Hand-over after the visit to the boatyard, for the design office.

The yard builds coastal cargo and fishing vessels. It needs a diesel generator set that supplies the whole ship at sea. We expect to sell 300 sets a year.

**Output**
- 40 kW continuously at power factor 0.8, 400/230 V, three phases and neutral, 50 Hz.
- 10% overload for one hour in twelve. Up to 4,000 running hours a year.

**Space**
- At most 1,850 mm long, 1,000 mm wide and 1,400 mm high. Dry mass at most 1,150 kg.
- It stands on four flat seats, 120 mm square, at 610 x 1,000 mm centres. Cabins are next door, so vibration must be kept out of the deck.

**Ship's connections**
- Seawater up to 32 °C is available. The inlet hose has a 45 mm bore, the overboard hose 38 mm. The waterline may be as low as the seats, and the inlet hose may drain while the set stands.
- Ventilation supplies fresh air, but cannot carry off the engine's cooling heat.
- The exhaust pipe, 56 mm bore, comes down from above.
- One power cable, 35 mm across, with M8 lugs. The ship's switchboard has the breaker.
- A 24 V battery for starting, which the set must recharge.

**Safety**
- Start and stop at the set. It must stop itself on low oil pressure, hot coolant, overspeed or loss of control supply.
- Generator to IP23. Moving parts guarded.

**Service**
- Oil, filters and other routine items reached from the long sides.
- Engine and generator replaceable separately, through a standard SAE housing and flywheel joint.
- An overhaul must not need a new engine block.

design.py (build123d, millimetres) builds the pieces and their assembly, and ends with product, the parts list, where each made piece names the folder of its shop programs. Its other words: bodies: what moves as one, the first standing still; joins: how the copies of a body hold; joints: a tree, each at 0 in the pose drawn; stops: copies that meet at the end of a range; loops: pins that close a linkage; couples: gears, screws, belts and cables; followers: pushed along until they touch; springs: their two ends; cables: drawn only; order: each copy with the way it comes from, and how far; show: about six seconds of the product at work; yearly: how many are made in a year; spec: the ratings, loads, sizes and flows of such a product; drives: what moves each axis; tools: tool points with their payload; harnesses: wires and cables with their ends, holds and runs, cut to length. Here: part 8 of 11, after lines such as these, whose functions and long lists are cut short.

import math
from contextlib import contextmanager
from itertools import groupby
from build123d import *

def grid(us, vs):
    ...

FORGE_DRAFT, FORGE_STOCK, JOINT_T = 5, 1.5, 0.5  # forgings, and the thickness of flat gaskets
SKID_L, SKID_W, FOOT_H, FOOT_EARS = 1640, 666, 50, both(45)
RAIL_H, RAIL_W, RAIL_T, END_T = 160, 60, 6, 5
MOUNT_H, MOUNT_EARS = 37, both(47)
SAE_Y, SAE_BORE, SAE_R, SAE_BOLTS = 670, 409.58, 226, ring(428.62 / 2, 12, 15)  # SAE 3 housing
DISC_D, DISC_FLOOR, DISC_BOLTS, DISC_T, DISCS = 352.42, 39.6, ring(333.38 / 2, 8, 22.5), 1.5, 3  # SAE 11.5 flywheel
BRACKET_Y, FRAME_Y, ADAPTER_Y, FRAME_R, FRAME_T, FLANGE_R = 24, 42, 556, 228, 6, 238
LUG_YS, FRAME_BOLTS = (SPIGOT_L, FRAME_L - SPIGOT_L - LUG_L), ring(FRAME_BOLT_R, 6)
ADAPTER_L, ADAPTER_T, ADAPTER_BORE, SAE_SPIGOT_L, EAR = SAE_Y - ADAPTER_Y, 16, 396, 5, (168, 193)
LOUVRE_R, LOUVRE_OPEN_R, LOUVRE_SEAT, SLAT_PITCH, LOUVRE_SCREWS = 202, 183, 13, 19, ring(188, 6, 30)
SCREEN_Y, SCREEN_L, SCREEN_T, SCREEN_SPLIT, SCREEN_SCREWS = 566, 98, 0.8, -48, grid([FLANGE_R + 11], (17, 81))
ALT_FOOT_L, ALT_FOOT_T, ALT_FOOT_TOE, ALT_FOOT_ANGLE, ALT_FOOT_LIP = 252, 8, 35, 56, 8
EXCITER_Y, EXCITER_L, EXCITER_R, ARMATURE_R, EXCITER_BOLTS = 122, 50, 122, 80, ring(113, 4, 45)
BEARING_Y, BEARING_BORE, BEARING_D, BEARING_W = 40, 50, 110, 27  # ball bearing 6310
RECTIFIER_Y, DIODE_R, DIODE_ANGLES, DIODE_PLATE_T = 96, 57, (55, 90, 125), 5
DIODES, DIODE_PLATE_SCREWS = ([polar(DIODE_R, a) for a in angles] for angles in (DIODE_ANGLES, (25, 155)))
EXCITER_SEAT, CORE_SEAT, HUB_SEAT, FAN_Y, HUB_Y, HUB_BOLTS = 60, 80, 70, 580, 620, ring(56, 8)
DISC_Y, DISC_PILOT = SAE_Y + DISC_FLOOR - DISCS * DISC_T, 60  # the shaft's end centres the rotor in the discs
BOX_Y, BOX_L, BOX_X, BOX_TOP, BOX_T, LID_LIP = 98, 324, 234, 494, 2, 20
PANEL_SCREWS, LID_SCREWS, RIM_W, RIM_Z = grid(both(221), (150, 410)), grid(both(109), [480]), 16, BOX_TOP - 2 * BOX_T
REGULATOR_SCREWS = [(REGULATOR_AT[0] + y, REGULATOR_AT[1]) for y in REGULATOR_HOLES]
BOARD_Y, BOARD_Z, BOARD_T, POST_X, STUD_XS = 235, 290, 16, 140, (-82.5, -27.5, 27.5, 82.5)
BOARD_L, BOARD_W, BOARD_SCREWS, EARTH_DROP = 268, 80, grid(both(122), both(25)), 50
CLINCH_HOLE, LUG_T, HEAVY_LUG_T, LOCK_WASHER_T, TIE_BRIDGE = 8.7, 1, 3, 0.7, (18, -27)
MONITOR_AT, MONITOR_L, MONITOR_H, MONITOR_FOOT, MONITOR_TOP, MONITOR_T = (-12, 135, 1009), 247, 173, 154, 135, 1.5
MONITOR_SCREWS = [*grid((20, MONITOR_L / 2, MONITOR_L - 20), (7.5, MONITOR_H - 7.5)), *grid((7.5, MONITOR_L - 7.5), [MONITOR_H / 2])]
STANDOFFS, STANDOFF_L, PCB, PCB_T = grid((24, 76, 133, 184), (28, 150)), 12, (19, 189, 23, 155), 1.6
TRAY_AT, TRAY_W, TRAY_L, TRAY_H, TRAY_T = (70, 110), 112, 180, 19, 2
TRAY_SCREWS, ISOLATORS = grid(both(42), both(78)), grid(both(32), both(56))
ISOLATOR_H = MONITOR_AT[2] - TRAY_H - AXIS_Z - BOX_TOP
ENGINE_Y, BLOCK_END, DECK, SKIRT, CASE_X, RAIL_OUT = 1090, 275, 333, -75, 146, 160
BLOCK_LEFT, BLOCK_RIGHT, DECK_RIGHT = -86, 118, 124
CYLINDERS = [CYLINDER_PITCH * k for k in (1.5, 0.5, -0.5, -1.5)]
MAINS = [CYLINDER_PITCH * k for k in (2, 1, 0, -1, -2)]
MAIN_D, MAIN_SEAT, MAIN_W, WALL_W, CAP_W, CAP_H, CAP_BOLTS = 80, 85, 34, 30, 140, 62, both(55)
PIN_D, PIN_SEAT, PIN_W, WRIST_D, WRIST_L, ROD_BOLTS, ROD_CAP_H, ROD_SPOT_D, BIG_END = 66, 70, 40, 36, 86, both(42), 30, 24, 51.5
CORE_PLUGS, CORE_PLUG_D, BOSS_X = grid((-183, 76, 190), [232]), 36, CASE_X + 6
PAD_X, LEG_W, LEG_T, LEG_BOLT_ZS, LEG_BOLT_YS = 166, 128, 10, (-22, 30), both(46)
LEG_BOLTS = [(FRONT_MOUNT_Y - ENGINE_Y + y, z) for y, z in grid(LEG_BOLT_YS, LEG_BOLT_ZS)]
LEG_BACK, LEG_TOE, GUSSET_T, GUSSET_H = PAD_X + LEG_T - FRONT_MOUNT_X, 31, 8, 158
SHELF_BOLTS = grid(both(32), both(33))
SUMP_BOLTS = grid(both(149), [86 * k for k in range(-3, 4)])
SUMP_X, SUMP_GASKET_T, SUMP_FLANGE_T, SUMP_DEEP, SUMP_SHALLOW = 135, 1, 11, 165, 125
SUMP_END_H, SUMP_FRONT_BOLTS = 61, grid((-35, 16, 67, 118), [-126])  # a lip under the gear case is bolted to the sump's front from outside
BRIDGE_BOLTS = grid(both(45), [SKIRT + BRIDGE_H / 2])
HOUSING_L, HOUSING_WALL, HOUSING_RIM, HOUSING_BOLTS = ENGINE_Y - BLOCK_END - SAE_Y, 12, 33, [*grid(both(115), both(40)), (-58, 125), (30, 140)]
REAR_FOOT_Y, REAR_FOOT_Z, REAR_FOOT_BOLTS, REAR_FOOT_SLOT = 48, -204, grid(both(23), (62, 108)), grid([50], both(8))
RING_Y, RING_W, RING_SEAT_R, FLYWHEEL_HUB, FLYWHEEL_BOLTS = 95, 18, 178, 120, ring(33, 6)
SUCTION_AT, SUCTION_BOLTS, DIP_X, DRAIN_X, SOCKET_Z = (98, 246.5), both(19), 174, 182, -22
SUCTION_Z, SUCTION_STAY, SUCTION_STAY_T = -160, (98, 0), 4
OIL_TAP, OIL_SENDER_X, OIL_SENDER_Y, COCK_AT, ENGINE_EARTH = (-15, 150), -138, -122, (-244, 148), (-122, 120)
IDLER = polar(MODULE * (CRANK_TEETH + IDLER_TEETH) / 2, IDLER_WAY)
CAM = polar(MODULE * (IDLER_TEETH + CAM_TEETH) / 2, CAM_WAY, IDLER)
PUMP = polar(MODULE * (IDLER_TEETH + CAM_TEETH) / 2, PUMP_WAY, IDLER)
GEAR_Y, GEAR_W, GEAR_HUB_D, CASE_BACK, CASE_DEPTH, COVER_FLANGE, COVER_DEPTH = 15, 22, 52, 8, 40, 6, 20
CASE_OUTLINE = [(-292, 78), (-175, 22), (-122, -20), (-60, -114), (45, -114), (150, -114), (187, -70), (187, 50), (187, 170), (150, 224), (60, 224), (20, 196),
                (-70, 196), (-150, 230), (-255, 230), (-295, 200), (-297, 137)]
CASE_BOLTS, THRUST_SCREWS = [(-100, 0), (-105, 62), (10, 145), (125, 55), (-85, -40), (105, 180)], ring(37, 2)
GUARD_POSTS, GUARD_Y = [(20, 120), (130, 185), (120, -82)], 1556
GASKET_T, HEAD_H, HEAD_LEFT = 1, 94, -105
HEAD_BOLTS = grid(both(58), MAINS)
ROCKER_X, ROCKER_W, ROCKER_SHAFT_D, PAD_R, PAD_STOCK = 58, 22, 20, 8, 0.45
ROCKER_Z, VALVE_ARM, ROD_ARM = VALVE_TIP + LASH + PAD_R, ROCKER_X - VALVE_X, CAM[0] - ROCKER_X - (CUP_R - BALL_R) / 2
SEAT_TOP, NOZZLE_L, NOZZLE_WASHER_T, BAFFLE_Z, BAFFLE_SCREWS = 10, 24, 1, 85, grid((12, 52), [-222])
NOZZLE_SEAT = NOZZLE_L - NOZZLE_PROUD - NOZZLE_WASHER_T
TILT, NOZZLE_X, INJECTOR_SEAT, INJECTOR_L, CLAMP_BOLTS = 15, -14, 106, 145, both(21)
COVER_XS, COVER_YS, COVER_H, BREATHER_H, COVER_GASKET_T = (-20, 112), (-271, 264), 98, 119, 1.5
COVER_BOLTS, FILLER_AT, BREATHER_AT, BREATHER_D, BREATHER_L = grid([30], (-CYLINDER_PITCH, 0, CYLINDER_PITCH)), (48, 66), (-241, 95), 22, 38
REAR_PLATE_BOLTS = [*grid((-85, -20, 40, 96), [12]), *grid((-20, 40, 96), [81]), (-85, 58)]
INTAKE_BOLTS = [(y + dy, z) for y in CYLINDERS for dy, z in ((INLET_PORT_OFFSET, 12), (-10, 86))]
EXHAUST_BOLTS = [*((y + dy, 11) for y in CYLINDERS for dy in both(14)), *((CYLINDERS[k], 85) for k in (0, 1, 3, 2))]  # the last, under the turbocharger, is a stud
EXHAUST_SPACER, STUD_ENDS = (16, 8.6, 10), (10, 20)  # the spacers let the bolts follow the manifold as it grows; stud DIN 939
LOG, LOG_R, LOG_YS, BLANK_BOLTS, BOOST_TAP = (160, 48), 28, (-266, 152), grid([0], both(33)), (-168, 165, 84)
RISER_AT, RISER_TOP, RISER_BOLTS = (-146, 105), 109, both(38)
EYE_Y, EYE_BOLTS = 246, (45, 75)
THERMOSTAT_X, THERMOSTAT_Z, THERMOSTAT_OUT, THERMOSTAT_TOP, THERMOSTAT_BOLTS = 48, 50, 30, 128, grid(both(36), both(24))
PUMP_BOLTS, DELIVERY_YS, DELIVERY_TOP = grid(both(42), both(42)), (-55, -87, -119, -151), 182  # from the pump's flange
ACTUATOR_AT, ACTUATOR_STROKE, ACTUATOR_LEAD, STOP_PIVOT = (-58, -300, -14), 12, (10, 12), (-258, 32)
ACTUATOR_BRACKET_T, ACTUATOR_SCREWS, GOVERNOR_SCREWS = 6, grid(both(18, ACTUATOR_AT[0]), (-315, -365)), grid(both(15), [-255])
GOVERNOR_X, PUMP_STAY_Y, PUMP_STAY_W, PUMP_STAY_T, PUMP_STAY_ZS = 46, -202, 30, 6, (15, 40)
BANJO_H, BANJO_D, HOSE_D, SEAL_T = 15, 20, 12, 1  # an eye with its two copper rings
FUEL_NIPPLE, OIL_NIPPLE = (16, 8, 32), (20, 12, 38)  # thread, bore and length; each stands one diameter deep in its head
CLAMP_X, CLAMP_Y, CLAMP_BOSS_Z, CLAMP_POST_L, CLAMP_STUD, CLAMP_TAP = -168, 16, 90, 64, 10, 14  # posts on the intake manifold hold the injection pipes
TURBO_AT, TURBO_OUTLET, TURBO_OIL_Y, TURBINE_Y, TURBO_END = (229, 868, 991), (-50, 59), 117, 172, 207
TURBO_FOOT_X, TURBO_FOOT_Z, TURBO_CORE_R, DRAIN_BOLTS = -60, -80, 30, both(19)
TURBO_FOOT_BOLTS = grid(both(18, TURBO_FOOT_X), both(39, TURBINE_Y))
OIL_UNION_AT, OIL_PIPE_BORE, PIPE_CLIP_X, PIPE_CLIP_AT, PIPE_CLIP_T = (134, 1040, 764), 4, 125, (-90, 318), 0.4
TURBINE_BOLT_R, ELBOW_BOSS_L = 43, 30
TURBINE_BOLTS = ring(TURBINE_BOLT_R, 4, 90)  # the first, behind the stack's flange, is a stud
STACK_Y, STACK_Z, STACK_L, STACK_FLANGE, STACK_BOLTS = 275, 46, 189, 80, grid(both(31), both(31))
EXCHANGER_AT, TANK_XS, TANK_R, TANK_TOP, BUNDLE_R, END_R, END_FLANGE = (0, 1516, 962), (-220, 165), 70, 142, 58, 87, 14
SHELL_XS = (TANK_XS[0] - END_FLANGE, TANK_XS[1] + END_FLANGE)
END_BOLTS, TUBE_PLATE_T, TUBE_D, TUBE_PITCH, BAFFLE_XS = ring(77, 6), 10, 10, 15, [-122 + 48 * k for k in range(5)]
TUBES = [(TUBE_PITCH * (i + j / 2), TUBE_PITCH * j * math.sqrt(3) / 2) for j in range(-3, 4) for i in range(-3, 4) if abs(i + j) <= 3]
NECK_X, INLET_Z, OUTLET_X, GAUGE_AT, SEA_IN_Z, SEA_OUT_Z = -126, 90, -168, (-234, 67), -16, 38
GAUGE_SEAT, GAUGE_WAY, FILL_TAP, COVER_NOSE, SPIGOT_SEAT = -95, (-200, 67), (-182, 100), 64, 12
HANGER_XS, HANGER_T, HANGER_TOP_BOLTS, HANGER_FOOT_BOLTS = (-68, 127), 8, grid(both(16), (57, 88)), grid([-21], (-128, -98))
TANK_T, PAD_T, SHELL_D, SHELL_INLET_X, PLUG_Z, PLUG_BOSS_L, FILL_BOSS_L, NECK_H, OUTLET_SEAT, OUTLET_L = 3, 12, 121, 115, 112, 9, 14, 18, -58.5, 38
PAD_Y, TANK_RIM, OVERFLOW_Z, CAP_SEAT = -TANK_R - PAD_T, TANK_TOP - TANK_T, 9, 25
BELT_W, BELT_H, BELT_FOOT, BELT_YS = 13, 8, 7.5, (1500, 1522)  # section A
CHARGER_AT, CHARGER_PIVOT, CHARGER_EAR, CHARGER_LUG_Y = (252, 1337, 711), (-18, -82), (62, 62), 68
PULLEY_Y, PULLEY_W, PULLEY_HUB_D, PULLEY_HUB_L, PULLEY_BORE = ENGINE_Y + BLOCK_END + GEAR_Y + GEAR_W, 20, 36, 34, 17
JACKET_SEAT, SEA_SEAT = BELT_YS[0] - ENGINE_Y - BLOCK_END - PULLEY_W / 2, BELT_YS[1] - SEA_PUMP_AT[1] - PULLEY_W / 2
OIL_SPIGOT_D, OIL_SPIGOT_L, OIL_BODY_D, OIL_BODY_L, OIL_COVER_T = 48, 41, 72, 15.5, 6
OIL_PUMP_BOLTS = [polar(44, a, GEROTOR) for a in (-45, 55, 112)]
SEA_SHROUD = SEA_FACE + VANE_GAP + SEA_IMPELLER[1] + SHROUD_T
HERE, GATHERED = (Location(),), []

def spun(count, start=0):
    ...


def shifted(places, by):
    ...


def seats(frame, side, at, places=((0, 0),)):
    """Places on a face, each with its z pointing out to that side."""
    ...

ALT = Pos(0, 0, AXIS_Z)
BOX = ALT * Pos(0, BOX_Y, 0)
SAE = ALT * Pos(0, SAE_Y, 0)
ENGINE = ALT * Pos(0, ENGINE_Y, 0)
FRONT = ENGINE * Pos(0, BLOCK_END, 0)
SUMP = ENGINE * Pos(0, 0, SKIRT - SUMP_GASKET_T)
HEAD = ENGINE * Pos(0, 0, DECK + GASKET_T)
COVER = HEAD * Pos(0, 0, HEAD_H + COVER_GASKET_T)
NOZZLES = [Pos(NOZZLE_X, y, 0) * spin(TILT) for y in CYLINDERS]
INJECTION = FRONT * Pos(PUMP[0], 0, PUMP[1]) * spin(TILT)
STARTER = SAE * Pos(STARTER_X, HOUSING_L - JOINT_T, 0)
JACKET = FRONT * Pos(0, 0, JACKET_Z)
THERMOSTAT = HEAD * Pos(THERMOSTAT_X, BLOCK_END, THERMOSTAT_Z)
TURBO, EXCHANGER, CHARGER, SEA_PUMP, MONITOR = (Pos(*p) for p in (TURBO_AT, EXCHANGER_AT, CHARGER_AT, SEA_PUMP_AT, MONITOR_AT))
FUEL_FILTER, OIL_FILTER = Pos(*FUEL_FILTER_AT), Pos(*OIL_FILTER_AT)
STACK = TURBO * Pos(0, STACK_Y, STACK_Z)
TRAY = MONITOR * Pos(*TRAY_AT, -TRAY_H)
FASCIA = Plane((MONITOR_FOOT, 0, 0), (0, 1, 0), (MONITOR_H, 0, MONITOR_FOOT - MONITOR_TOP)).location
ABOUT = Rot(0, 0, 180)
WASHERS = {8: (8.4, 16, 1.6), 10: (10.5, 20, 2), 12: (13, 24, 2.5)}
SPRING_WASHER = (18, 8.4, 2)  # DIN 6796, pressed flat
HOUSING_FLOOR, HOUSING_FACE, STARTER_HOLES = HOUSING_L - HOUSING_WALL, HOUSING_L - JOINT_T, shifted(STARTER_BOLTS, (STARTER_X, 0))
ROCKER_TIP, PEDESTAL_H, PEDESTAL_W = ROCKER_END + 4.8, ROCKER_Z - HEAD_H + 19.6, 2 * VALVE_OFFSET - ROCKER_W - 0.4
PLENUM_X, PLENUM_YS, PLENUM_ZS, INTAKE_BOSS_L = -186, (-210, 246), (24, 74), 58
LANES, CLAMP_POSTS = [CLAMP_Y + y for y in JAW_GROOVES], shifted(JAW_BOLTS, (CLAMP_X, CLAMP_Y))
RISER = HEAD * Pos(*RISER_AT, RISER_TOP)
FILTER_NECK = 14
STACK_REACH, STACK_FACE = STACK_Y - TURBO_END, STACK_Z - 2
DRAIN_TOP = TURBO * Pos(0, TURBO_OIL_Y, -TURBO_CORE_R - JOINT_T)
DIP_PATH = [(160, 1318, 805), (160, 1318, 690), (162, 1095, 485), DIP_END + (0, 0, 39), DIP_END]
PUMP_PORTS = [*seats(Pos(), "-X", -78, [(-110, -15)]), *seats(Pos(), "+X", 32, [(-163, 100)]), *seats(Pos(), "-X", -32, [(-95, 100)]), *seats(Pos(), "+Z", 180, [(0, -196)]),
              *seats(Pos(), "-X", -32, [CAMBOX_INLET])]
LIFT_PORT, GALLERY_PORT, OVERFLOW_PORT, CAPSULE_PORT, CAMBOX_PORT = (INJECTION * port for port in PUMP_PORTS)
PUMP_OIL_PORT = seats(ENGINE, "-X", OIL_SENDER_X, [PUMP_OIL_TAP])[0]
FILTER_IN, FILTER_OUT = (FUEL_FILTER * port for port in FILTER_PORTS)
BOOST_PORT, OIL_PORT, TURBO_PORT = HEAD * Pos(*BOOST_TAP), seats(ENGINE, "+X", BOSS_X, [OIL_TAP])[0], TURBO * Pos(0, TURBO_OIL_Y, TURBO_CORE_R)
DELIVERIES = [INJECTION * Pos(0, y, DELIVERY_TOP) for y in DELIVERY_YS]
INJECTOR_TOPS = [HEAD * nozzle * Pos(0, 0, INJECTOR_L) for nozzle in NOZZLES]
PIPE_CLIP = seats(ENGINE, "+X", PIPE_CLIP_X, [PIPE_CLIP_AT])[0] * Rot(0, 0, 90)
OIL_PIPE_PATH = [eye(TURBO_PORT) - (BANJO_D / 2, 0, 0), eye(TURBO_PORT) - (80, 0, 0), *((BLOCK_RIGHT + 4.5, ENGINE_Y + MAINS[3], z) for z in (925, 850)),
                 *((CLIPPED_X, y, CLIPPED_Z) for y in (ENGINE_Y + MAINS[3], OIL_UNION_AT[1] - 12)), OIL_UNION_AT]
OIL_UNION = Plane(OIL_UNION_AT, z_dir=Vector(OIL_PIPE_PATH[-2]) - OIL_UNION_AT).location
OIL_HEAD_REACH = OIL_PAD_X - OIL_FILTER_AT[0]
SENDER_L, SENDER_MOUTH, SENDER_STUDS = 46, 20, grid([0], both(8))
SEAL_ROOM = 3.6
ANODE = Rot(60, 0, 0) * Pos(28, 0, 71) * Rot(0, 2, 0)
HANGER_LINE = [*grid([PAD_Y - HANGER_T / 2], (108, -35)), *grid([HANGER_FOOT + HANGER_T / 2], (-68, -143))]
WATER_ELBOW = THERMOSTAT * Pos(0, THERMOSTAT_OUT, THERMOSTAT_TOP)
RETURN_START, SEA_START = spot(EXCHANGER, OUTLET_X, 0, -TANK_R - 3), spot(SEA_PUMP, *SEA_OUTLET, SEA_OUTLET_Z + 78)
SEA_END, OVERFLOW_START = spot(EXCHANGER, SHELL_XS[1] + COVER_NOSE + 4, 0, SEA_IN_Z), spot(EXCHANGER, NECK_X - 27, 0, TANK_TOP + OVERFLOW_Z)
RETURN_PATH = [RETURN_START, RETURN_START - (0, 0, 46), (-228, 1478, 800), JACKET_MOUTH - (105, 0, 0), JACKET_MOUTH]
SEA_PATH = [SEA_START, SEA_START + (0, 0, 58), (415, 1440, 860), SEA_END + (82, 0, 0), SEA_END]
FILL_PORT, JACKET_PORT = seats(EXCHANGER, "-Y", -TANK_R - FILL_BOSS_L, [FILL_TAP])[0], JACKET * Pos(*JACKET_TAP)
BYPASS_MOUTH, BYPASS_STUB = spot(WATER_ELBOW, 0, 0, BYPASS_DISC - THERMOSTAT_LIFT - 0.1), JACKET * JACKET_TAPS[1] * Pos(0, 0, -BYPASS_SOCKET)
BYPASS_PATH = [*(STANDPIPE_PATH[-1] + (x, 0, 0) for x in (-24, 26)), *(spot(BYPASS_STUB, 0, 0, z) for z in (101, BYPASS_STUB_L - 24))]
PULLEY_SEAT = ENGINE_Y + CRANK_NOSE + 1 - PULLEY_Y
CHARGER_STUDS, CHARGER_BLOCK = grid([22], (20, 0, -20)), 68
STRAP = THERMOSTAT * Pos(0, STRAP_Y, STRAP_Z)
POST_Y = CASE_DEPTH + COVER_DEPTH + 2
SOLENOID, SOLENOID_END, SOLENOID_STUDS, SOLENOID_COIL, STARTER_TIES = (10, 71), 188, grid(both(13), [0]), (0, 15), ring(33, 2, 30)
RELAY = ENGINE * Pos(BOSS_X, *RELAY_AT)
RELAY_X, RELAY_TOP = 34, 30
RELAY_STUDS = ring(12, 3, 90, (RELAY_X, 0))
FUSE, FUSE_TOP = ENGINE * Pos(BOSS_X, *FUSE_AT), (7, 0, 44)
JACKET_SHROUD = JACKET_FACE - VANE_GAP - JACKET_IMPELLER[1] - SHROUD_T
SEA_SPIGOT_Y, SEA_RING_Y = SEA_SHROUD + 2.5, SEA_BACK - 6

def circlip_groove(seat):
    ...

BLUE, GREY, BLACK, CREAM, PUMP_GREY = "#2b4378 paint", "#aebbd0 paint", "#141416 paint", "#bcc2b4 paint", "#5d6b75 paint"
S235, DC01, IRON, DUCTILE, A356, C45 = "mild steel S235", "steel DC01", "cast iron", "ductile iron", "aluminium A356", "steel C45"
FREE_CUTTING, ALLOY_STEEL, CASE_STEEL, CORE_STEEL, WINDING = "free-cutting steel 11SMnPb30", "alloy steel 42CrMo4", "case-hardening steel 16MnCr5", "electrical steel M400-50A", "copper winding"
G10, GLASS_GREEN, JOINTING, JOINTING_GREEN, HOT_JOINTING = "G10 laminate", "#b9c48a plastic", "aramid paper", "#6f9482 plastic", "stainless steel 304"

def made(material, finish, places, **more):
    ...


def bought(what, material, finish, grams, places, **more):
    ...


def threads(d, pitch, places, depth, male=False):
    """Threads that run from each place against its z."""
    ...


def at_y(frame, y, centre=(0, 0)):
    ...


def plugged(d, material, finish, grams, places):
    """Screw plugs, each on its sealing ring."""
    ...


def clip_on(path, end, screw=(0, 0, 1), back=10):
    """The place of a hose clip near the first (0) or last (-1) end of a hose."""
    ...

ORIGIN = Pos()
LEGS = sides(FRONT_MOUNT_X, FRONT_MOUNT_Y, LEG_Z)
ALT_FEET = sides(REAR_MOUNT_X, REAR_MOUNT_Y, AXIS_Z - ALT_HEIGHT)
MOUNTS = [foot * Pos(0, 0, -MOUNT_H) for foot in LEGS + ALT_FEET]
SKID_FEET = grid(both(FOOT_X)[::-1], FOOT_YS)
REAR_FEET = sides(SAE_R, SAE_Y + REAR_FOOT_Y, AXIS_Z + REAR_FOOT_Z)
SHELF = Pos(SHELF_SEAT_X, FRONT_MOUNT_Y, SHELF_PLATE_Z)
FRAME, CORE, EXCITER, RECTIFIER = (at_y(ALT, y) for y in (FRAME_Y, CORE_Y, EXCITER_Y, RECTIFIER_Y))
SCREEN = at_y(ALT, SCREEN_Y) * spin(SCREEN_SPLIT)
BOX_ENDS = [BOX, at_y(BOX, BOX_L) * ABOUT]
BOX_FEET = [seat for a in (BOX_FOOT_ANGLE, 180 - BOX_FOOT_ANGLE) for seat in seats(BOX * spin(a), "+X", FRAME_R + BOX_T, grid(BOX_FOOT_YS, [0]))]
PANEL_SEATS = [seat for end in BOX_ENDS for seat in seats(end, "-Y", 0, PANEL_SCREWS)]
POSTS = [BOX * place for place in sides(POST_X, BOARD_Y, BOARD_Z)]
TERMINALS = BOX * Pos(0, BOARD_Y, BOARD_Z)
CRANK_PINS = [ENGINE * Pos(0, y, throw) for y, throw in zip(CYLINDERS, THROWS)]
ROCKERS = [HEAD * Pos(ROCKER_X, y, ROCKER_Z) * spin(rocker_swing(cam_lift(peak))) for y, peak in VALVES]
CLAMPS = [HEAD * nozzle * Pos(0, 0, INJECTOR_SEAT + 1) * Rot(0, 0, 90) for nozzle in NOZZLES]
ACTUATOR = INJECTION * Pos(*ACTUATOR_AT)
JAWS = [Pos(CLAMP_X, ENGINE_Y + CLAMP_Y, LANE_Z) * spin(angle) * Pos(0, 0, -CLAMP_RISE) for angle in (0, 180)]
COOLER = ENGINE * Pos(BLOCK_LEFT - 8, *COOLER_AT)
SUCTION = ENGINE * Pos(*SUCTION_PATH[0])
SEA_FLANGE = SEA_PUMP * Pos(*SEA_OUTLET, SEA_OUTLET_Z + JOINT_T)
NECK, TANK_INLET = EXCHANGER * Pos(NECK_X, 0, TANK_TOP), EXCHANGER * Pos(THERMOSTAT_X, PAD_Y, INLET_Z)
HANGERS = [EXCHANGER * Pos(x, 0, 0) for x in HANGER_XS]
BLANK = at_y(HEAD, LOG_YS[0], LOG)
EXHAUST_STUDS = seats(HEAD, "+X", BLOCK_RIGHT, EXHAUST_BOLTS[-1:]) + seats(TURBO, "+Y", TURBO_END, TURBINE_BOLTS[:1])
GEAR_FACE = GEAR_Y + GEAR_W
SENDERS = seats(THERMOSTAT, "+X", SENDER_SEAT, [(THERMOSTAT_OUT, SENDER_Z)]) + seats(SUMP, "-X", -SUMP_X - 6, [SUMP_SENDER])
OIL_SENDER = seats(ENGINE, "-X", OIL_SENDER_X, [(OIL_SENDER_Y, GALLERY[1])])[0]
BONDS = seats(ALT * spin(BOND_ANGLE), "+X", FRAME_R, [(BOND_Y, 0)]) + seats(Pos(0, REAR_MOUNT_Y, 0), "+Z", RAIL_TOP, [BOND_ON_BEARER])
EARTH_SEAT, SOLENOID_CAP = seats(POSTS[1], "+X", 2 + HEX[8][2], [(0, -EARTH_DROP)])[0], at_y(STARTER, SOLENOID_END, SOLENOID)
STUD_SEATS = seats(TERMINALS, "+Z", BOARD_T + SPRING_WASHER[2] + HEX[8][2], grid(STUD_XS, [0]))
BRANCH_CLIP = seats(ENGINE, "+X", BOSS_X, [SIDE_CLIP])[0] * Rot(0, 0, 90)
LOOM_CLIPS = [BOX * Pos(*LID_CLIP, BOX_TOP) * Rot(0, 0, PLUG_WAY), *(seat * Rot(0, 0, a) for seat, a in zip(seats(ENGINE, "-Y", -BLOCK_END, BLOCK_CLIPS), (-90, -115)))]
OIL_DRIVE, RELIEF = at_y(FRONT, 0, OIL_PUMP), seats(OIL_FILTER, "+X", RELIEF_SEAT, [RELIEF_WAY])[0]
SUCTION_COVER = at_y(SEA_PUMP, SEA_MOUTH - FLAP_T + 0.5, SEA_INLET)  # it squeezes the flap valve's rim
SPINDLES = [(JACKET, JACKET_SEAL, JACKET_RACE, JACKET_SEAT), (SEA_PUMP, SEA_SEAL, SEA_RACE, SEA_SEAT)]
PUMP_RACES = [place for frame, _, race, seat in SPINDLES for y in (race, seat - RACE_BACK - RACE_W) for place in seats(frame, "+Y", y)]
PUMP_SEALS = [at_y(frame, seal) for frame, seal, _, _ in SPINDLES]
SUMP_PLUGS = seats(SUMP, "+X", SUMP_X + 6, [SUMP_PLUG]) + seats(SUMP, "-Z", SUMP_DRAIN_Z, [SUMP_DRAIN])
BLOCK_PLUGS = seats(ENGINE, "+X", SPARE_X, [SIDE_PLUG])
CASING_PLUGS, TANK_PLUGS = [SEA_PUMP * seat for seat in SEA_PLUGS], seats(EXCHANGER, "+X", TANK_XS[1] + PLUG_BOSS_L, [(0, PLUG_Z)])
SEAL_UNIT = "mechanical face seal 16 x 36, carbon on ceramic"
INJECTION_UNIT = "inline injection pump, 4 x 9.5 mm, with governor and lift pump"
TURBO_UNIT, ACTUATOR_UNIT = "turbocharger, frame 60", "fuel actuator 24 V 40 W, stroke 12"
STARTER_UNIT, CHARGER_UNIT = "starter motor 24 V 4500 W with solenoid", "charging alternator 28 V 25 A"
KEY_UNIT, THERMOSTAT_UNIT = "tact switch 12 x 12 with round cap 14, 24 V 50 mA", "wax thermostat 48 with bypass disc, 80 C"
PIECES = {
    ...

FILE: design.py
    "Filter clip": bought("worm-drive hose clip 60-80", "stainless steel 304", "stainless steel", 28, seats(TURBO, "+Y", 15 + FILTER_NECK / 2)),
    "Exhaust manifold": made(IRON, BLUE, HEAD),
    "Port gasket": made(HOT_JOINTING, "stainless steel", [HEAD * Pos(BLOCK_RIGHT, y, 0) for y in CYLINDERS]),
    "Exhaust spacer": made(FREE_CUTTING, BLUE, seats(HEAD, "+X", BLOCK_RIGHT + 8, EXHAUST_BOLTS[:-1])),
    "Exhaust stud": bought("stud DIN 939 M8 x 20", "steel", BLUE, 11, EXHAUST_STUDS, threads=threads(8, 1.25, [Pos(0, 0, STUD_ENDS[1])], sum(STUD_ENDS), True)),
    "Blank gasket": made(HOT_JOINTING, "stainless steel", BLANK),
    "Turbo gasket": made(HOT_JOINTING, "stainless steel", TURBO * Pos(0, 0, TURBO_FOOT_Z - JOINT_T)),
    "Turbine gasket": made(HOT_JOINTING, "stainless steel", at_y(TURBO, TURBO_END)),
    "Manifold blank": made(S235, BLUE, BLANK),
    "Manifold lagging": bought("exhaust wrap, glass cloth 50 x 3", "fabric", "#41557f fabric", 450, HEAD),
    "Exhaust elbow": made(IRON, BLUE, at_y(TURBO, TURBO_END)),
    "Exhaust bellows": bought("exhaust expansion joint, bore 56, flanged", "stainless steel 304", "stainless steel", 1300, STACK),
    "Exhaust gasket": made("copper", "copper", [STACK * Pos(0, 0, z) for z in (STACK_L, STACK_FACE - STACK_Z)]),
    "Counter flange": made(S235, "zinc steel", STACK * Pos(0, 0, STACK_L + 2)),
    "Turbo drain pipe": made(S235, BLUE, DRAIN_TOP),
    "Drain flange": made(S235, BLUE, [top * Pos(0, 0, -6) for top in (DRAIN_TOP, SUCTION)]),
    "Drain gasket": made(JOINTING, JOINTING_GREEN, [DRAIN_TOP, SUCTION]),
    "Dipstick tube": made(S235, BLUE, Pos(*DIP_PATH[0])),
    "Dipstick": bought("wire-rope dipstick with ring grip", "spring steel", "steel", 14, Pos(*DIP_PATH[0]), flexible=True),
    "Dipstick grip": bought("wire-rope dipstick with ring grip", "rubber NBR", "#c8452f rubber", 6, Pos(*DIP_PATH[0])),
    # fuel and oil
    "Injection pump": bought(INJECTION_UNIT, A356, BLUE, 11500, INJECTION, threads=threads(10, 1, PUMP_PORTS, 13) + threads(6, 1, seats(ORIGIN, "-Z", -45, GOVERNOR_SCREWS), 17)
                             + threads(12, 1.5, seats(ORIGIN, "+Z", DELIVERY_TOP, grid([0], DELIVERY_YS)), 14, True) + threads(10, 1.5, seats(ORIGIN, "+X", GOVERNOR_X, [(PUMP_STAY_Y, 0)]), 16)),
    "Injection pump shaft": bought(INJECTION_UNIT, "steel", "steel", 340, INJECTION, threads=threads(12, 1.75, seats(ORIGIN, "+Y", GEAR_FACE - 0.5), 31)),
    "Stop lever": bought(INJECTION_UNIT, "steel", "zinc steel", 45, INJECTION * Pos(0, *STOP_PIVOT)),
    "Speed knob": bought(INJECTION_UNIT, "PA6", "#4aa3d8 plastic", 10, INJECTION * Pos(-84, -200, 108)),
    "Pump gasket": made(JOINTING, JOINTING_GREEN, INJECTION),
    "Pump stay": made(S235, BLUE, at_y(FRONT, PUMP_STAY_Y)),
    "Actuator": bought(ACTUATOR_UNIT, "steel", "#25272a paint", 1300, ACTUATOR, threads=threads(6, 1, seats(ORIGIN, "-Z", -31, shifted(ACTUATOR_SCREWS, (-ACTUATOR_AT[0], -ACTUATOR_AT[1]))), 17)),
    "Actuator rod": bought(ACTUATOR_UNIT, "steel", "zinc steel", 80, ACTUATOR),
    "Actuator bracket": made(S235, BLUE, INJECTION * Pos(0, 0, -45)),
    "Injector": bought("diesel injector, holder 17, 240 bar", "steel", BLUE, 210, [HEAD * n for n in NOZZLES], threads=threads(12, 1.5, [Pos(0, 0, INJECTOR_L)], 12, True)),
    "Injector clamp": made(C45, BLUE, CLAMPS),
    "First injection pipe": made(S235, BLUE, Pos(DELIVERIES[0].position)),
    "Second injection pipe": made(S235, BLUE, Pos(DELIVERIES[1].position)),
    "Third injection pipe": made(S235, BLUE, Pos(DELIVERIES[2].position)),
    "Fourth injection pipe": made(S235, BLUE, Pos(DELIVERIES[3].position)),
    "Pipe nipple": bought("brazing nipple with 60 degree cone for pipe 6", "steel", "steel", 2, [*DELIVERIES, *INJECTOR_TOPS, OIL_UNION]),
    "Union nut": bought("injection pipe nut M12 x 1.5", "steel", BLUE, 22, [*DELIVERIES, *INJECTOR_TOPS, OIL_UNION], threads=threads(12, 1.5, HERE, 10)),
    "Clamp post": made(FREE_CUTTING, BLUE, seats(HEAD, "+Z", CLAMP_BOSS_Z, CLAMP_POSTS), threads=threads(8, 1.25, [Pos(0, 0, -2)], CLAMP_STUD - 2, True)),
    "Pipe clamp": made(S235, BLUE, JAWS),
    "Leak off line": bought("leak-off line with four O-ring eyes, a banjo eye and return nipple", "rubber NBR", BLUE, 220, Pos(OVERFLOW_PORT.position)),
    "Lift hose": bought("fuel hose 6 x 12, 900 long, banjo ends", "rubber NBR", BLUE, 150, Pos(LIFT_PORT.position)),
    "Feed hose": bought("fuel hose 6 x 12, 400 long, banjo ends", "rubber NBR", BLUE, 90, Pos(FILTER_OUT.position)),
    "Pump oil hose": bought("oil hose 6 x 12, 400 long, banjo ends", "rubber FKM", "#2c2d2e rubber", 95, Pos(PUMP_OIL_PORT.position)),
    "Boost hose": bought("air hose 6 x 12, 250 long, banjo ends", "rubber NBR", BLUE, 70, Pos(BOOST_PORT.position)),

    "Turbo oil line": made(S235, BLUE, Pos(OIL_PIPE_PATH[0])),
    "Banjo eye": bought("brazing banjo eye DIN 7642 10 for pipe 6", "steel", BLUE, 20, TURBO_PORT),
    "Pipe clip": bought("P-clip 6, DIN 3016", "steel", BLUE, 2, PIPE_CLIP, flexible=True),
    "Turbo oil hose": bought("oil hose 6 x 12, 140 long, banjo and male cone end M12 x 1.5", "rubber FKM", BLUE, 70, Pos(OIL_PORT.position),
                             threads=threads(12, 1.5, [Pos(-OIL_PORT.position) * OIL_UNION], 12, True)),
    "Fuel filter bracket": made(S235, BLUE, HEAD * Pos(HEAD_LEFT, -BLOCK_END, 0)),
    "Fuel filter head": made(A356, BLUE, FUEL_FILTER, threads=threads(FUEL_NIPPLE[0], 1.5, HERE, -FUEL_NIPPLE[0])),
    "Fuel filter nipple": made(FREE_CUTTING, "zinc steel", seats(FUEL_FILTER, "-Z", FUEL_NIPPLE[0]), threads=threads(FUEL_NIPPLE[0], 1.5, HERE, -FUEL_NIPPLE[2], True)),
    "Fuel filter": bought("spin-on fuel filter 82 x 125, M16 x 1.5", "steel", "white paint", 420, FUEL_FILTER, threads=threads(16, 1.5, HERE, 16)),
    "Oil filter head": made(A356, BLUE, OIL_FILTER, threads=threads(OIL_NIPPLE[0], 1.5, HERE, -OIL_NIPPLE[0])),
    "Oil filter nipple": made(FREE_CUTTING, "zinc steel", seats(OIL_FILTER, "-Z", OIL_NIPPLE[0]), threads=threads(OIL_NIPPLE[0], 1.5, HERE, -OIL_NIPPLE[2], True)),
    "Oil head gasket": made(JOINTING, JOINTING_GREEN, OIL_FILTER * Pos(OIL_HEAD_REACH - JOINT_T, 0, 0)),
    "Oil filter": bought("spin-on oil filter 96 x 128, M20 x 1.5", "steel", "white paint", 560, OIL_FILTER, threads=threads(20, 1.5, HERE, 18)),
    "Oil cooler": bought("plate oil cooler 6 kW with cover", A356, BLUE, 2400, COOLER),
    "Cooler gasket": made(JOINTING, JOINTING_GREEN, COOLER),
    "Oil sender": bought("oil pressure sender 10 bar, M10 x 1, 24 V", "steel", BLUE, 120, OIL_SENDER,
                         threads=threads(10, 1, HERE, 10, True) + threads(5, 0.8, seats(ORIGIN, "-Z", SENDER_L, SENDER_STUDS), 9, True)),
    # cooling
    "Exchanger body": made(S235, BLUE, EXCHANGER),
    "Left tank end": made(S235, BLUE, EXCHANGER * Pos(TANK_XS[0], 0, 0)),
    "Right tank end": made(S235, BLUE, EXCHANGER * Pos(TANK_XS[1] - TANK_T, 0, 0)),
    "Tank top": made(S235, BLUE, EXCHANGER * Pos(0, 0, TANK_RIM)),
    "Tank plate": made(S235, BLUE, EXCHANGER * Pos(0, 0, TANK_TOP)),
    "Filler neck": made(S235, BLUE, NECK),
    "Overflow pipe": made(S235, BLUE, NECK * Pos(-45, 0, OVERFLOW_Z)),
    "Plug boss": made(S235, BLUE, seats(EXCHANGER, "+X", TANK_XS[1], [(0, PLUG_Z)])),
    "Fill boss": made(S235, BLUE, seats(EXCHANGER, "-Y", -TANK_R, [FILL_TAP])),
    "Hanger pad": made(S235, BLUE, [EXCHANGER * Pos(x, PAD_Y, 0) for x in HANGER_XS]),
    "Inlet pad": made(S235, BLUE, TANK_INLET),
    "Inlet hood": made(S235, "steel", EXCHANGER * Pos(THERMOSTAT_X, 0, 0)),
    "Dip tube": made(S235, "steel", at_y(EXCHANGER, -TANK_R, FILL_TAP)),
    "Gauge block": made(S235, BLUE, EXCHANGER),
    "Outlet spigot": made(S235, BLUE, seats(EXCHANGER, "-Z", OUTLET_SEAT, [(OUTLET_X, 0)])),
    "Shell tube": made(S235, "steel", EXCHANGER),
    "Shell flange": made(S235, BLUE, [EXCHANGER * Pos(x, 0, 0) for x in (SHELL_XS[0], TANK_XS[1])]),
    "Water cover gasket": made(JOINTING, JOINTING_GREEN, [EXCHANGER * Pos(x, 0, 0) for x in (SHELL_XS[0] - JOINT_T, SHELL_XS[1])]),
    "Tank plug": plugged(20, "steel", BLUE, 65, TANK_PLUGS + BLOCK_PLUGS),
    "Level gauge": bought("coolant sight glass M16 x 1.5", "brass", "#8d968c paint", 130, seats(EXCHANGER, "-Y", GAUGE_SEAT, [GAUGE_AT]), threads=threads(16, 1.5, HERE, 12, True)),
    "Pressure cap": bought("pressure cap 0.7 bar, M36 x 2", "brass", "zinc steel", 70, NECK * Pos(0, 0, NECK_H), threads=threads(36, 2, HERE, 6, True)),
    "Inlet cover": made("bronze CuSn12", BLUE, EXCHANGER * Pos(SHELL_XS[1], 0, 0)),
    "Outlet cover": made("bronze CuSn12", BLUE, EXCHANGER * Pos(SHELL_XS[0], 0, 0)),
    # spigots, tube plates and tubes are of tin bronze, which has no zinc to lose to seawater
    "Water spigot": made("bronze CuSn12", "nickel", seats(EXCHANGER, "+X", SHELL_XS[1] + COVER_NOSE - SPIGOT_SEAT, [(0, SEA_IN_Z)])
                         + seats(EXCHANGER, "-X", SHELL_XS[0] - COVER_NOSE + SPIGOT_SEAT, [(0, SEA_OUT_Z)])),
    "Zinc anode": bought("pencil anode 12 in plug M16 x 1.5", "zinc", BLUE, 75, EXCHANGER * Pos(SHELL_XS[1], 0, 0) * ANODE, threads=threads(16, 1.5, HERE, 14, True)),
    "Tube plate": made("phosphor bronze", "bronze", [EXCHANGER * Pos(x, 0, 0) for x in (SHELL_XS[0], SHELL_XS[1] - TUBE_PLATE_T)]),
    "Baffle": made("brass C260", "brass", [EXCHANGER * Pos(x, 0, 0) * Rot(180 * k, 0, 0) for k, x in enumerate(BAFFLE_XS)]),
    "Cooling tube": made("phosphor bronze", "bronze", [EXCHANGER * Pos(SHELL_XS[0], y, z) for y, z in TUBES]),
    "Bundle seal": ({"bought": "ORING 116x3"}, seats(EXCHANGER, "+X", SHELL_XS[0] + SEAL_ROOM / 2) + seats(EXCHANGER, "+X", SHELL_XS[1] - SEAL_ROOM / 2)),
    "Exchanger hanger": made(S235, BLUE, HANGERS),
    "Upper hanger rib": made(S235, BLUE, HANGERS[1]),
    "Lower hanger rib": made(S235, BLUE, [*HANGERS, HANGERS[0] * Pos(0, *map(sum, zip(*HANGER_LINE[1:3]))) * Rot(180, 0, 0)]),  # the third, turned over, is at the left hanger's upper bend
    "Thermostat housing": made(A356, BLUE, THERMOSTAT),
    "Thermostat": bought(THERMOSTAT_UNIT, "brass", "brass", 40, WATER_ELBOW),
    "Thermostat valve": bought(THERMOSTAT_UNIT, "brass", "copper", 30, WATER_ELBOW),
    "Thermostat gasket": made(JOINTING, JOINTING_GREEN, THERMOSTAT),
    "Elbow gasket": made(JOINTING, JOINTING_GREEN, [WATER_ELBOW, *seats(TANK_INLET, "-Y", 0), SEA_FLANGE * Pos(0, 0, -JOINT_T)]),
    "Temperature sender": bought("temperature sender M12 x 1.5, 24 V", "brass", "brass", 45, SENDERS, threads=threads(12, 1.5, HERE, 10, True)),
    "Water elbow": made(A356, BLUE, WATER_ELBOW),
    "Return hose": bought("formed silicone hose, bore 38", "silicone", "#d8502f rubber", 230, Pos(RETURN_START)),
    "Seawater hose": bought("formed water hose, bore 38", "rubber EPDM", "#16171a plastic", 380, Pos(SEA_START)),
    "Fill hose": bought("water hose 6 x 12, 450 long, banjo ends", "rubber EPDM", BLUE, 100, Pos(FILL_PORT.position)),
    "Standpipe": made(S235, "zinc steel", Pos(BYPASS_MOUTH)),
    "Bypass stub": made(S235, "zinc steel", BYPASS_STUB),
    "Bypass hose": bought("formed water hose, bore 18", "rubber EPDM", BLUE, 45, Pos(BYPASS_PATH[0])),
    "Bypass clip": bought("worm-drive hose clip 20-32", "stainless steel 304", "stainless steel", 14, [clip_on(BYPASS_PATH, 0), clip_on(BYPASS_PATH, -1, (0, 0, -1))]),
    "Overflow hose": bought("water hose 8 x 14", "rubber EPDM", BLUE, 80, Pos(OVERFLOW_START)),
    "Water clip": bought("worm-drive hose clip 40-60", "stainless steel 304", "stainless steel", 22,
                         [clip_on(RETURN_PATH, 0, (0, 1, 0)), clip_on(RETURN_PATH, -1), clip_on(SEA_PATH, 0, (0, -1, 0), 16), clip_on(SEA_PATH, -1)], flexible=True),
    "Seawater stub": made("stainless steel 316", BLACK, SEA_FLANGE),
    "Seawater flange": made("stainless steel 316", BLACK, SEA_FLANGE),
    # belt drives, pumps, starter and charger
    "Crank pulley": made(IRON, "#2a2a2c paint", at_y(ALT, PULLEY_Y)),
    "Pulley washer": made(S235, "zinc steel", at_y(ALT, PULLEY_Y + PULLEY_SEAT)),
    "Jacket pump body": made(IRON, BLUE, JACKET),
    "Jacket impeller": made(IRON, "cast iron", at_y(JACKET, JACKET_SHROUD)),
    "Jacket gasket": made(JOINTING, JOINTING_GREEN, JACKET),
    "Jacket pump shaft": made("stainless steel 316", "stainless steel", JACKET),
    "Pump inner ring": ({"bought": "BEARING 6004"}, PUMP_RACES),  # sealed on both sides and greased for life
    "Pump outer ring": ({"bought": "BEARING 6004"}, PUMP_RACES),
    "Pump circlip": bought("circlip DIN 472 42 x 1.75", "spring steel", "blackened steel", 6, [at_y(frame, circlip_groove(seat)[0]) for frame, _, _, seat in SPINDLES], flexible=True),
    "Seal seat": bought(SEAL_UNIT, "stainless steel 316", "stainless steel", 25, PUMP_SEALS),
    "Seal head": bought(SEAL_UNIT, "stainless steel 316", "stainless steel", 20, PUMP_SEALS),
    "Jacket pulley": made(IRON, "#2a2a2c paint", at_y(JACKET, JACKET_SEAT + PULLEY_W / 2)),
    "Seawater casing": made(IRON, PUMP_GREY, SEA_PUMP),
    "Bearing housing": made(IRON, PUMP_GREY, SEA_PUMP),
    "Housing seal": ({"bought": "ORING 110x3"}, seats(SEA_PUMP, "+Y", SEA_RING_Y) + seats(ALT, "+Y", BEARING_Y + BEARING_W / 2)),  # the second keeps the bearing's outer ring from creeping
    "Seawater impeller": made("bronze CuSn12", "bronze", at_y(SEA_PUMP, SEA_SHROUD) * ABOUT),
    "Suction cover": made(IRON, PUMP_GREY, SUCTION_COVER),
    "Flap valve": made("rubber CR", "black rubber", SUCTION_COVER),
    "Casing plug": plugged(30, "brass", PUMP_GREY, 150, CASING_PLUGS + SUMP_PLUGS),
    "Seawater pump shaft": made("stainless steel 316", "stainless steel", SEA_PUMP),
    "Seawater pulley": made(IRON, "#2a2a2c paint", at_y(SEA_PUMP, SEA_SEAT + PULLEY_W / 2)),
    "Charger": bought(CHARGER_UNIT, "aluminium A380", "aluminium", 4200, CHARGER, threads=threads(10, 1.5, seats(ORIGIN, "-Y", CHARGER_LUG_Y, [CHARGER_PIVOT]), 32)
                      + threads(8, 1.25, seats(ORIGIN, "-Y", CHARGER_LUG_Y, [CHARGER_EAR]), 20)),
    "Charger cap": bought(CHARGER_UNIT, "PA6", "black plastic", 300, CHARGER, threads=threads(6, 1, seats(ORIGIN, "-X", CHARGER_BLOCK, CHARGER_STUDS), 12, True)),
    "Charger rotor": bought(CHARGER_UNIT, "steel", "zinc steel", 790, CHARGER),
    "Charger strap": made(S235, BLUE, STRAP),
    "Charger belt": bought("V-belt A 13 x 1150 Li", "rubber CR", "black rubber", 130, at_y(ALT, BELT_YS[0])),
    "Seawater belt": bought("V-belt A 13 x 1075 Li", "rubber CR", "black rubber", 120, at_y(ALT, BELT_YS[1])),
    "Belt guard": made(DC01, "#6d7788 paint", at_y(ALT, GUARD_Y)),
    "Guard post": made(FREE_CUTTING, "zinc steel", seats(FRONT, "+Y", POST_Y, GUARD_POSTS), threads=threads(8, 1.25, [Pos(0, 0, -2)], 10, True)),
    "Starter": bought(STARTER_UNIT, "aluminium A380", "aluminium", 2100, STARTER),
    "Starter yoke": bought(STARTER_UNIT, "steel", BLACK, 3000, STARTER),
    "Starter solenoid": bought(STARTER_UNIT, "steel", "zinc steel", 800, at_y(STARTER, 0, SOLENOID), threads=threads(8, 1.25, seats(ORIGIN, "-Y", SOLENOID_END, SOLENOID_STUDS), 18, True)
                               + threads(5, 0.8, seats(ORIGIN, "-Y", SOLENOID_END, [SOLENOID_COIL]), 10, True)),
    "Starter armature": bought(STARTER_UNIT, "steel", "steel", 100, STARTER),
    "Starter pinion": bought(STARTER_UNIT, "steel", "steel", 190, STARTER),
    "Start relay": bought("starter relay 24 V 100 A", "steel", "zinc steel", 280, RELAY, threads=threads(6, 1, seats(ORIGIN, "-Z", RELAY_TOP, RELAY_STUDS), 16, True)),
    "Fuse holder": bought("sealed blade fuse holder with fuse 10 A 32 V", "PA6", "black plastic", 22, FUSE),
}


def on_each(frames, side, at, places=((0, 0),)):
    return [seat for frame in frames for seat in seats(frame, side, at, places)]


# Fasteners by their job: kind, thread, length, seats
# Bolts are of grade 8.8, and of 10.9 at head, main caps, rods, flywheel, hub and discs; those on what turns, those of the pipe clamp, and the filters' nipples go in with threadlocker
FASTENERS = {
    "foot washers": ("Washer", 12, 0, seats(ORIGIN, "+Z", FOOT_H + RAIL_T, SKID_FEET)),
    "foot nuts": ("Lock nut", 12, 0, seats(ORIGIN, "+Z", FOOT_H + RAIL_T + 2.5, SKID_FEET)),
    "mounts": ("Bolt", 8, 20, on_each(MOUNTS, "+Z", 3, grid([0], MOUNT_EARS))),
    "mount nuts": ("Lock nut", 8, 0, on_each(MOUNTS, "-Z", -RAIL_T, grid([0], MOUNT_EARS))),
    "leg washers": ("Washer", 12, 0, on_each(LEGS, "+Z", LEG_T) + on_each(ALT_FEET, "+Z", ALT_FOOT_T)),
    "hold down": ("Bolt", 12, 30, on_each(LEGS, "+Z", LEG_T + 2.5) + on_each(ALT_FEET, "+Z", ALT_FOOT_T + 2.5)),
    "legs": ("Bolt", 12, 30, seats(ENGINE, "+X", PAD_X + LEG_T, LEG_BOLTS) + seats(ENGINE, "-X", -PAD_X - LEG_T, LEG_BOLTS)),
    "shelf": ("Bolt", 10, 35, seats(SHELF, "+X", 2 * GUSSET_T, SHELF_BOLTS)),
    "shelf nuts": ("Lock nut", 10, 0, seats(SHELF, "-X", 0, SHELF_BOLTS)),
    "rear feet": ("Bolt", 10, 25, on_each(REAR_FEET, "+X", 10, REAR_FOOT_BOLTS)),
    "end bracket": ("Bolt", 10, 45, seats(ALT, "-Y", BRACKET_Y, FRAME_BOLTS)),
    "louvre": ("Bolt", 6, 20, seats(ALT, "-Y", LOUVRE_SEAT, LOUVRE_SCREWS)),
    "adapter": ("Bolt", 10, 45, seats(ALT, "+Y", ADAPTER_Y + ADAPTER_T, FRAME_BOLTS)),
    "bell flange": ("Bolt", 10, 35, seats(SAE, "-Y", -ADAPTER_T, SAE_BOLTS)),
    "screen": ("Bolt", 5, 20, seats(SCREEN, "+Z", 3 + SCREEN_T, SCREEN_SCREWS)),
    "screen nuts": ("Lock nut", 5, 0, seats(SCREEN, "-Z", -3 - SCREEN_T, SCREEN_SCREWS)),
    "hub": ("Bolt", 12, 30, seats(SAE, "+Y", DISC_FLOOR + 6, HUB_BOLTS)),
    "discs": ("Bolt", 10, 25, seats(ALT, "-Y", DISC_Y, DISC_BOLTS)),
    "exciter": ("Bolt", 6, 60, seats(EXCITER, "+Y", EXCITER_L, EXCITER_BOLTS)),
    "diode plates": ("Screw", 4, 12, on_each([RECTIFIER * s for s in spun(2)], "-Y", -DIODE_PLATE_T, DIODE_PLATE_SCREWS)),
    "box feet": ("Bolt", 6, 12, on_each(BOX_FEET, "+Z", LOCK_WASHER_T)),
    "panel nuts": ("Clinch nut", 6, 0, on_each(BOX_ENDS, "+Y", 2 * BOX_T, PANEL_SCREWS)),
    "lid nuts": ("Clinch nut", 6, 0, on_each(BOX_ENDS, "+Y", BOX_T, LID_SCREWS)),
    "panels": ("Bolt", 6, 12, on_each(PANEL_SEATS, "+Z", LOCK_WASHER_T)),
    "lid": ("Bolt", 6, 12, on_each(BOX_ENDS, "-Y", -BOX_T, LID_SCREWS)),
    "regulator": ("Bolt", 6, 12, seats(BOX, "+X", BOX_X, REGULATOR_SCREWS)),
    "terminal board": ("Bolt", 8, 30, seats(TERMINALS, "+Z", BOARD_T, BOARD_SCREWS)),
    "board nuts": ("Lock nut", 8, 0, seats(TERMINALS, "-Z", -4, BOARD_SCREWS)),
    "stud washers": ("Conical washer", 8, 0, [seat for side, level in (("-Z", 0), ("+Z", BOARD_T)) for seat in seats(TERMINALS, side, level, grid(STUD_XS, [0]))]),
    "stud nuts": ("Nut", 8, 0, seats(TERMINALS, "+Z", BOARD_T + SPRING_WASHER[2], grid(STUD_XS, [0]))),
    "earth stud": ("Bolt", 8, 30, seats(POSTS[1], "-X", -2, [(0, -EARTH_DROP)])),
    "earth nut": ("Nut", 8, 0, seats(POSTS[1], "+X", 2, [(0, -EARTH_DROP)])),
    "lug washers": ("Conical washer", 8, 0, on_each([*STUD_SEATS, EARTH_SEAT], "+Z", HEAVY_LUG_T)),
    "lug nuts": ("Nut", 8, 0, on_each([*STUD_SEATS, EARTH_SEAT], "+Z", HEAVY_LUG_T + SPRING_WASHER[2])),
    "frame bond": ("Bolt", 6, 12, on_each(BONDS[:1], "+Z", HEAVY_LUG_T + LOCK_WASHER_T)),
    "skid bond": ("Bolt", 6, 12, on_each(BONDS[1:], "+Z", HEAVY_LUG_T + LOCK_WASHER_T)),
    "lid clip": ("Bolt", 6, 12, seats(LOOM_CLIPS[0], "+Z", 2)),
    "lid clip nut": ("Nut", 6, 0, seats(LOOM_CLIPS[0], "-Z", -BOX_T)),
    "block clips": ("Bolt", 6, 12, on_each([*LOOM_CLIPS[1:], BRANCH_CLIP], "+Z", 2)),
    "engine earth": ("Bolt", 8, 20, seats(ENGINE, "+X", BOSS_X, [ENGINE_EARTH])),
    "back nuts": ("Clinch nut", 3, 0, seats(MONITOR, "+X", MONITOR_T, MONITOR_SCREWS)),
    "monitor back": ("Screw", 3, 6, seats(MONITOR, "-X", -MONITOR_T, MONITOR_SCREWS)),
    "monitor board": ("Screw", 3, 6, seats(MONITOR * FASCIA, "-Z", -STANDOFF_L - PCB_T, STANDOFFS)),
    "lip nuts": ("Clinch nut", 3, 0, seats(TRAY, "-Z", TRAY_H - TRAY_T, TRAY_SCREWS)),
    "tray": ("Screw", 3, 6, seats(TRAY, "+Z", TRAY_H + MONITOR_T, TRAY_SCREWS)),
    "tray nuts": ("Lock nut", 5, 0, seats(TRAY, "+Z", TRAY_T, ISOLATORS)),
    "isolator nuts": ("Lock nut", 5, 0, seats(TRAY, "-Z", -ISOLATOR_H - BOX_T, ISOLATORS)),
    "main caps": ("Bolt", 14, 90, seats(ENGINE, "-Z", -CAP_H, grid(CAP_BOLTS, MAINS))),
    **{f"rod {k + 1}": ("Bolt", 10, 50, seats(pin, "-Z", -ROD_CAP_H, grid(ROD_BOLTS, [0]))) for k, pin in enumerate(CRANK_PINS)},
    "suction": ("Bolt", 6, 20, seats(SUCTION, "-Z", -6, grid(SUCTION_BOLTS, [0]))),
    "suction stay": ("Bolt", 8, 20, seats(ENGINE, "-Z", SKIRT - SUCTION_STAY_T, [SUCTION_STAY])),
    "sump": ("Bolt", 8, 25, seats(SUMP, "-Z", -SUMP_FLANGE_T, SUMP_BOLTS)),
    "housing": ("Bolt", 12, 30, seats(SAE, "-Y", HOUSING_L - HOUSING_WALL, HOUSING_BOLTS)),
    "bridge": ("Bolt", 6, 20, seats(SAE, "-Y", HOUSING_FLOOR, BRIDGE_BOLTS)),
    "flywheel": ("Bolt", 12, 50, seats(SAE, "-Y", RING_Y, FLYWHEEL_BOLTS)),
    "gear case": ("Bolt", 8, 20, seats(FRONT, "+Y", CASE_BACK, CASE_BOLTS)),
    "sump front": ("Bolt", 8, 20, seats(FRONT, "+Y", CASE_BACK, SUMP_FRONT_BOLTS)),
    "oil pump": ("Countersunk screw", 8, 25, seats(OIL_DRIVE, "+Y", CASE_BACK + OIL_COVER_T - 0.04, OIL_PUMP_BOLTS)),
    "thrust plate": ("Bolt", 8, 20, seats(FRONT, "+Y", 6, shifted(THRUST_SCREWS, CAM))),
    "idler": ("Bolt", 12, 60, seats(FRONT, "+Y", GEAR_FACE + 4.1, [IDLER])),
    "cam gear": ("Bolt", 12, 30, seats(FRONT, "+Y", GEAR_FACE + 4, [CAM])),
    "pump gear": ("Bolt", 12, 30, seats(FRONT, "+Y", GEAR_FACE + 4, [PUMP])),
    "gear cover": ("Bolt", 8, 20, seats(FRONT, "+Y", CASE_DEPTH + COVER_FLANGE, CASE_OUTLINE)),
    "crank nose": ("Bolt", 16, 45, seats(ALT, "+Y", PULLEY_Y + PULLEY_SEAT + 8)),
    "head": ("Bolt", 14, 130, seats(HEAD, "+Z", HEAD_H, HEAD_BOLTS)),
    "head end washers": ("Washer", 8, 0, seats(HEAD, "-Y", -BLOCK_END - JOINT_T - 8, REAR_PLATE_BOLTS)),
    "head end": ("Bolt", 8, 20, seats(HEAD, "-Y", -BLOCK_END - JOINT_T - 8 - WASHERS[8][2], REAR_PLATE_BOLTS)),
    "lifting eye": ("Bolt", 8, 20, seats(HEAD, "+X", BLOCK_RIGHT + 8, grid([EYE_Y], EYE_BOLTS))),
    "pedestals": ("Bolt", 10, 90, seats(HEAD, "+Z", HEAD_H + PEDESTAL_H, grid([ROCKER_X], CYLINDERS))),
    "baffle": ("Screw", 4, 12, seats(COVER, "-Z", BAFFLE_Z - 1, BAFFLE_SCREWS)),
    "lash nuts": ("Nut", 8, 0, on_each(ROCKERS, "+Z", 20, [(ROD_ARM, 0)])),
    "cover rings": ("Sealing ring", 8, 0, seats(COVER, "+Z", COVER_H, COVER_BOLTS)),
    "nozzle rings": ("Sealing ring", 8, 0, on_each([HEAD * n for n in NOZZLES], "+Z", NOZZLE_SEAT)),
    "rocker cover": ("Bolt", 8, 110, seats(COVER, "+Z", COVER_H + SEAL_T, COVER_BOLTS)),
    "intake": ("Bolt", 8, 20, seats(HEAD, "-X", HEAD_LEFT - 8, INTAKE_BOLTS[:-1])),
    "intake end": ("Bolt", 8, 70, seats(HEAD, "-X", HEAD_LEFT - INTAKE_BOSS_L, INTAKE_BOLTS[-1:])),
    "charge pipe": ("Bolt", 8, 20, seats(RISER, "+Z", 8, grid([0], RISER_BOLTS))),
    "exhaust": ("Bolt", 8, 30, on_each(PIECES["Exhaust spacer"][1], "+Z", EXHAUST_SPACER[2])),
    "manifold nut": ("Nut", 8, 0, seats(EXHAUST_STUDS[0], "+Z", 8)),
    "blank": ("Bolt", 8, 16, seats(BLANK, "-Y", -6, BLANK_BOLTS)),

    "turbo": ("Bolt", 8, 20, seats(TURBO, "+Z", TURBO_FOOT_Z + 10, TURBO_FOOT_BOLTS)),
    "turbo drain": ("Bolt", 6, 20, seats(DRAIN_TOP, "-Z", -6, grid(DRAIN_BOLTS, [0]))),
    "exhaust elbow": ("Bolt", 8, 40, seats(TURBO, "+Y", TURBO_END + ELBOW_BOSS_L, TURBINE_BOLTS[1:])),
    "elbow nut": ("Nut", 8, 0, seats(EXHAUST_STUDS[1], "+Z", 10)),
    "pipe clip": ("Bolt", 6, 12, seats(PIPE_CLIP, "+Z", 2 * PIPE_CLIP_T)),
    "bellows": ("Bolt", 8, 30, seats(STACK, "+Z", 8, STACK_BOLTS)),
    "bellows nuts": ("Nut", 8, 0, seats(STACK, "-Z", STACK_FACE - STACK_Z - 10, STACK_BOLTS)),
    "counter flange": ("Bolt", 8, 30, seats(STACK, "+Z", STACK_L + 10, STACK_BOLTS)),
    "counter nuts": ("Nut", 8, 0, seats(STACK, "-Z", STACK_L - 8, STACK_BOLTS)),
    "injection pump": ("Bolt", 8, 25, seats(INJECTION, "-Y", -12, PUMP_BOLTS)),
    "stay head": ("Bolt", 10, 20, seats(INJECTION, "+X", GOVERNOR_X + PUMP_STAY_T, [(PUMP_STAY_Y, 0)])),
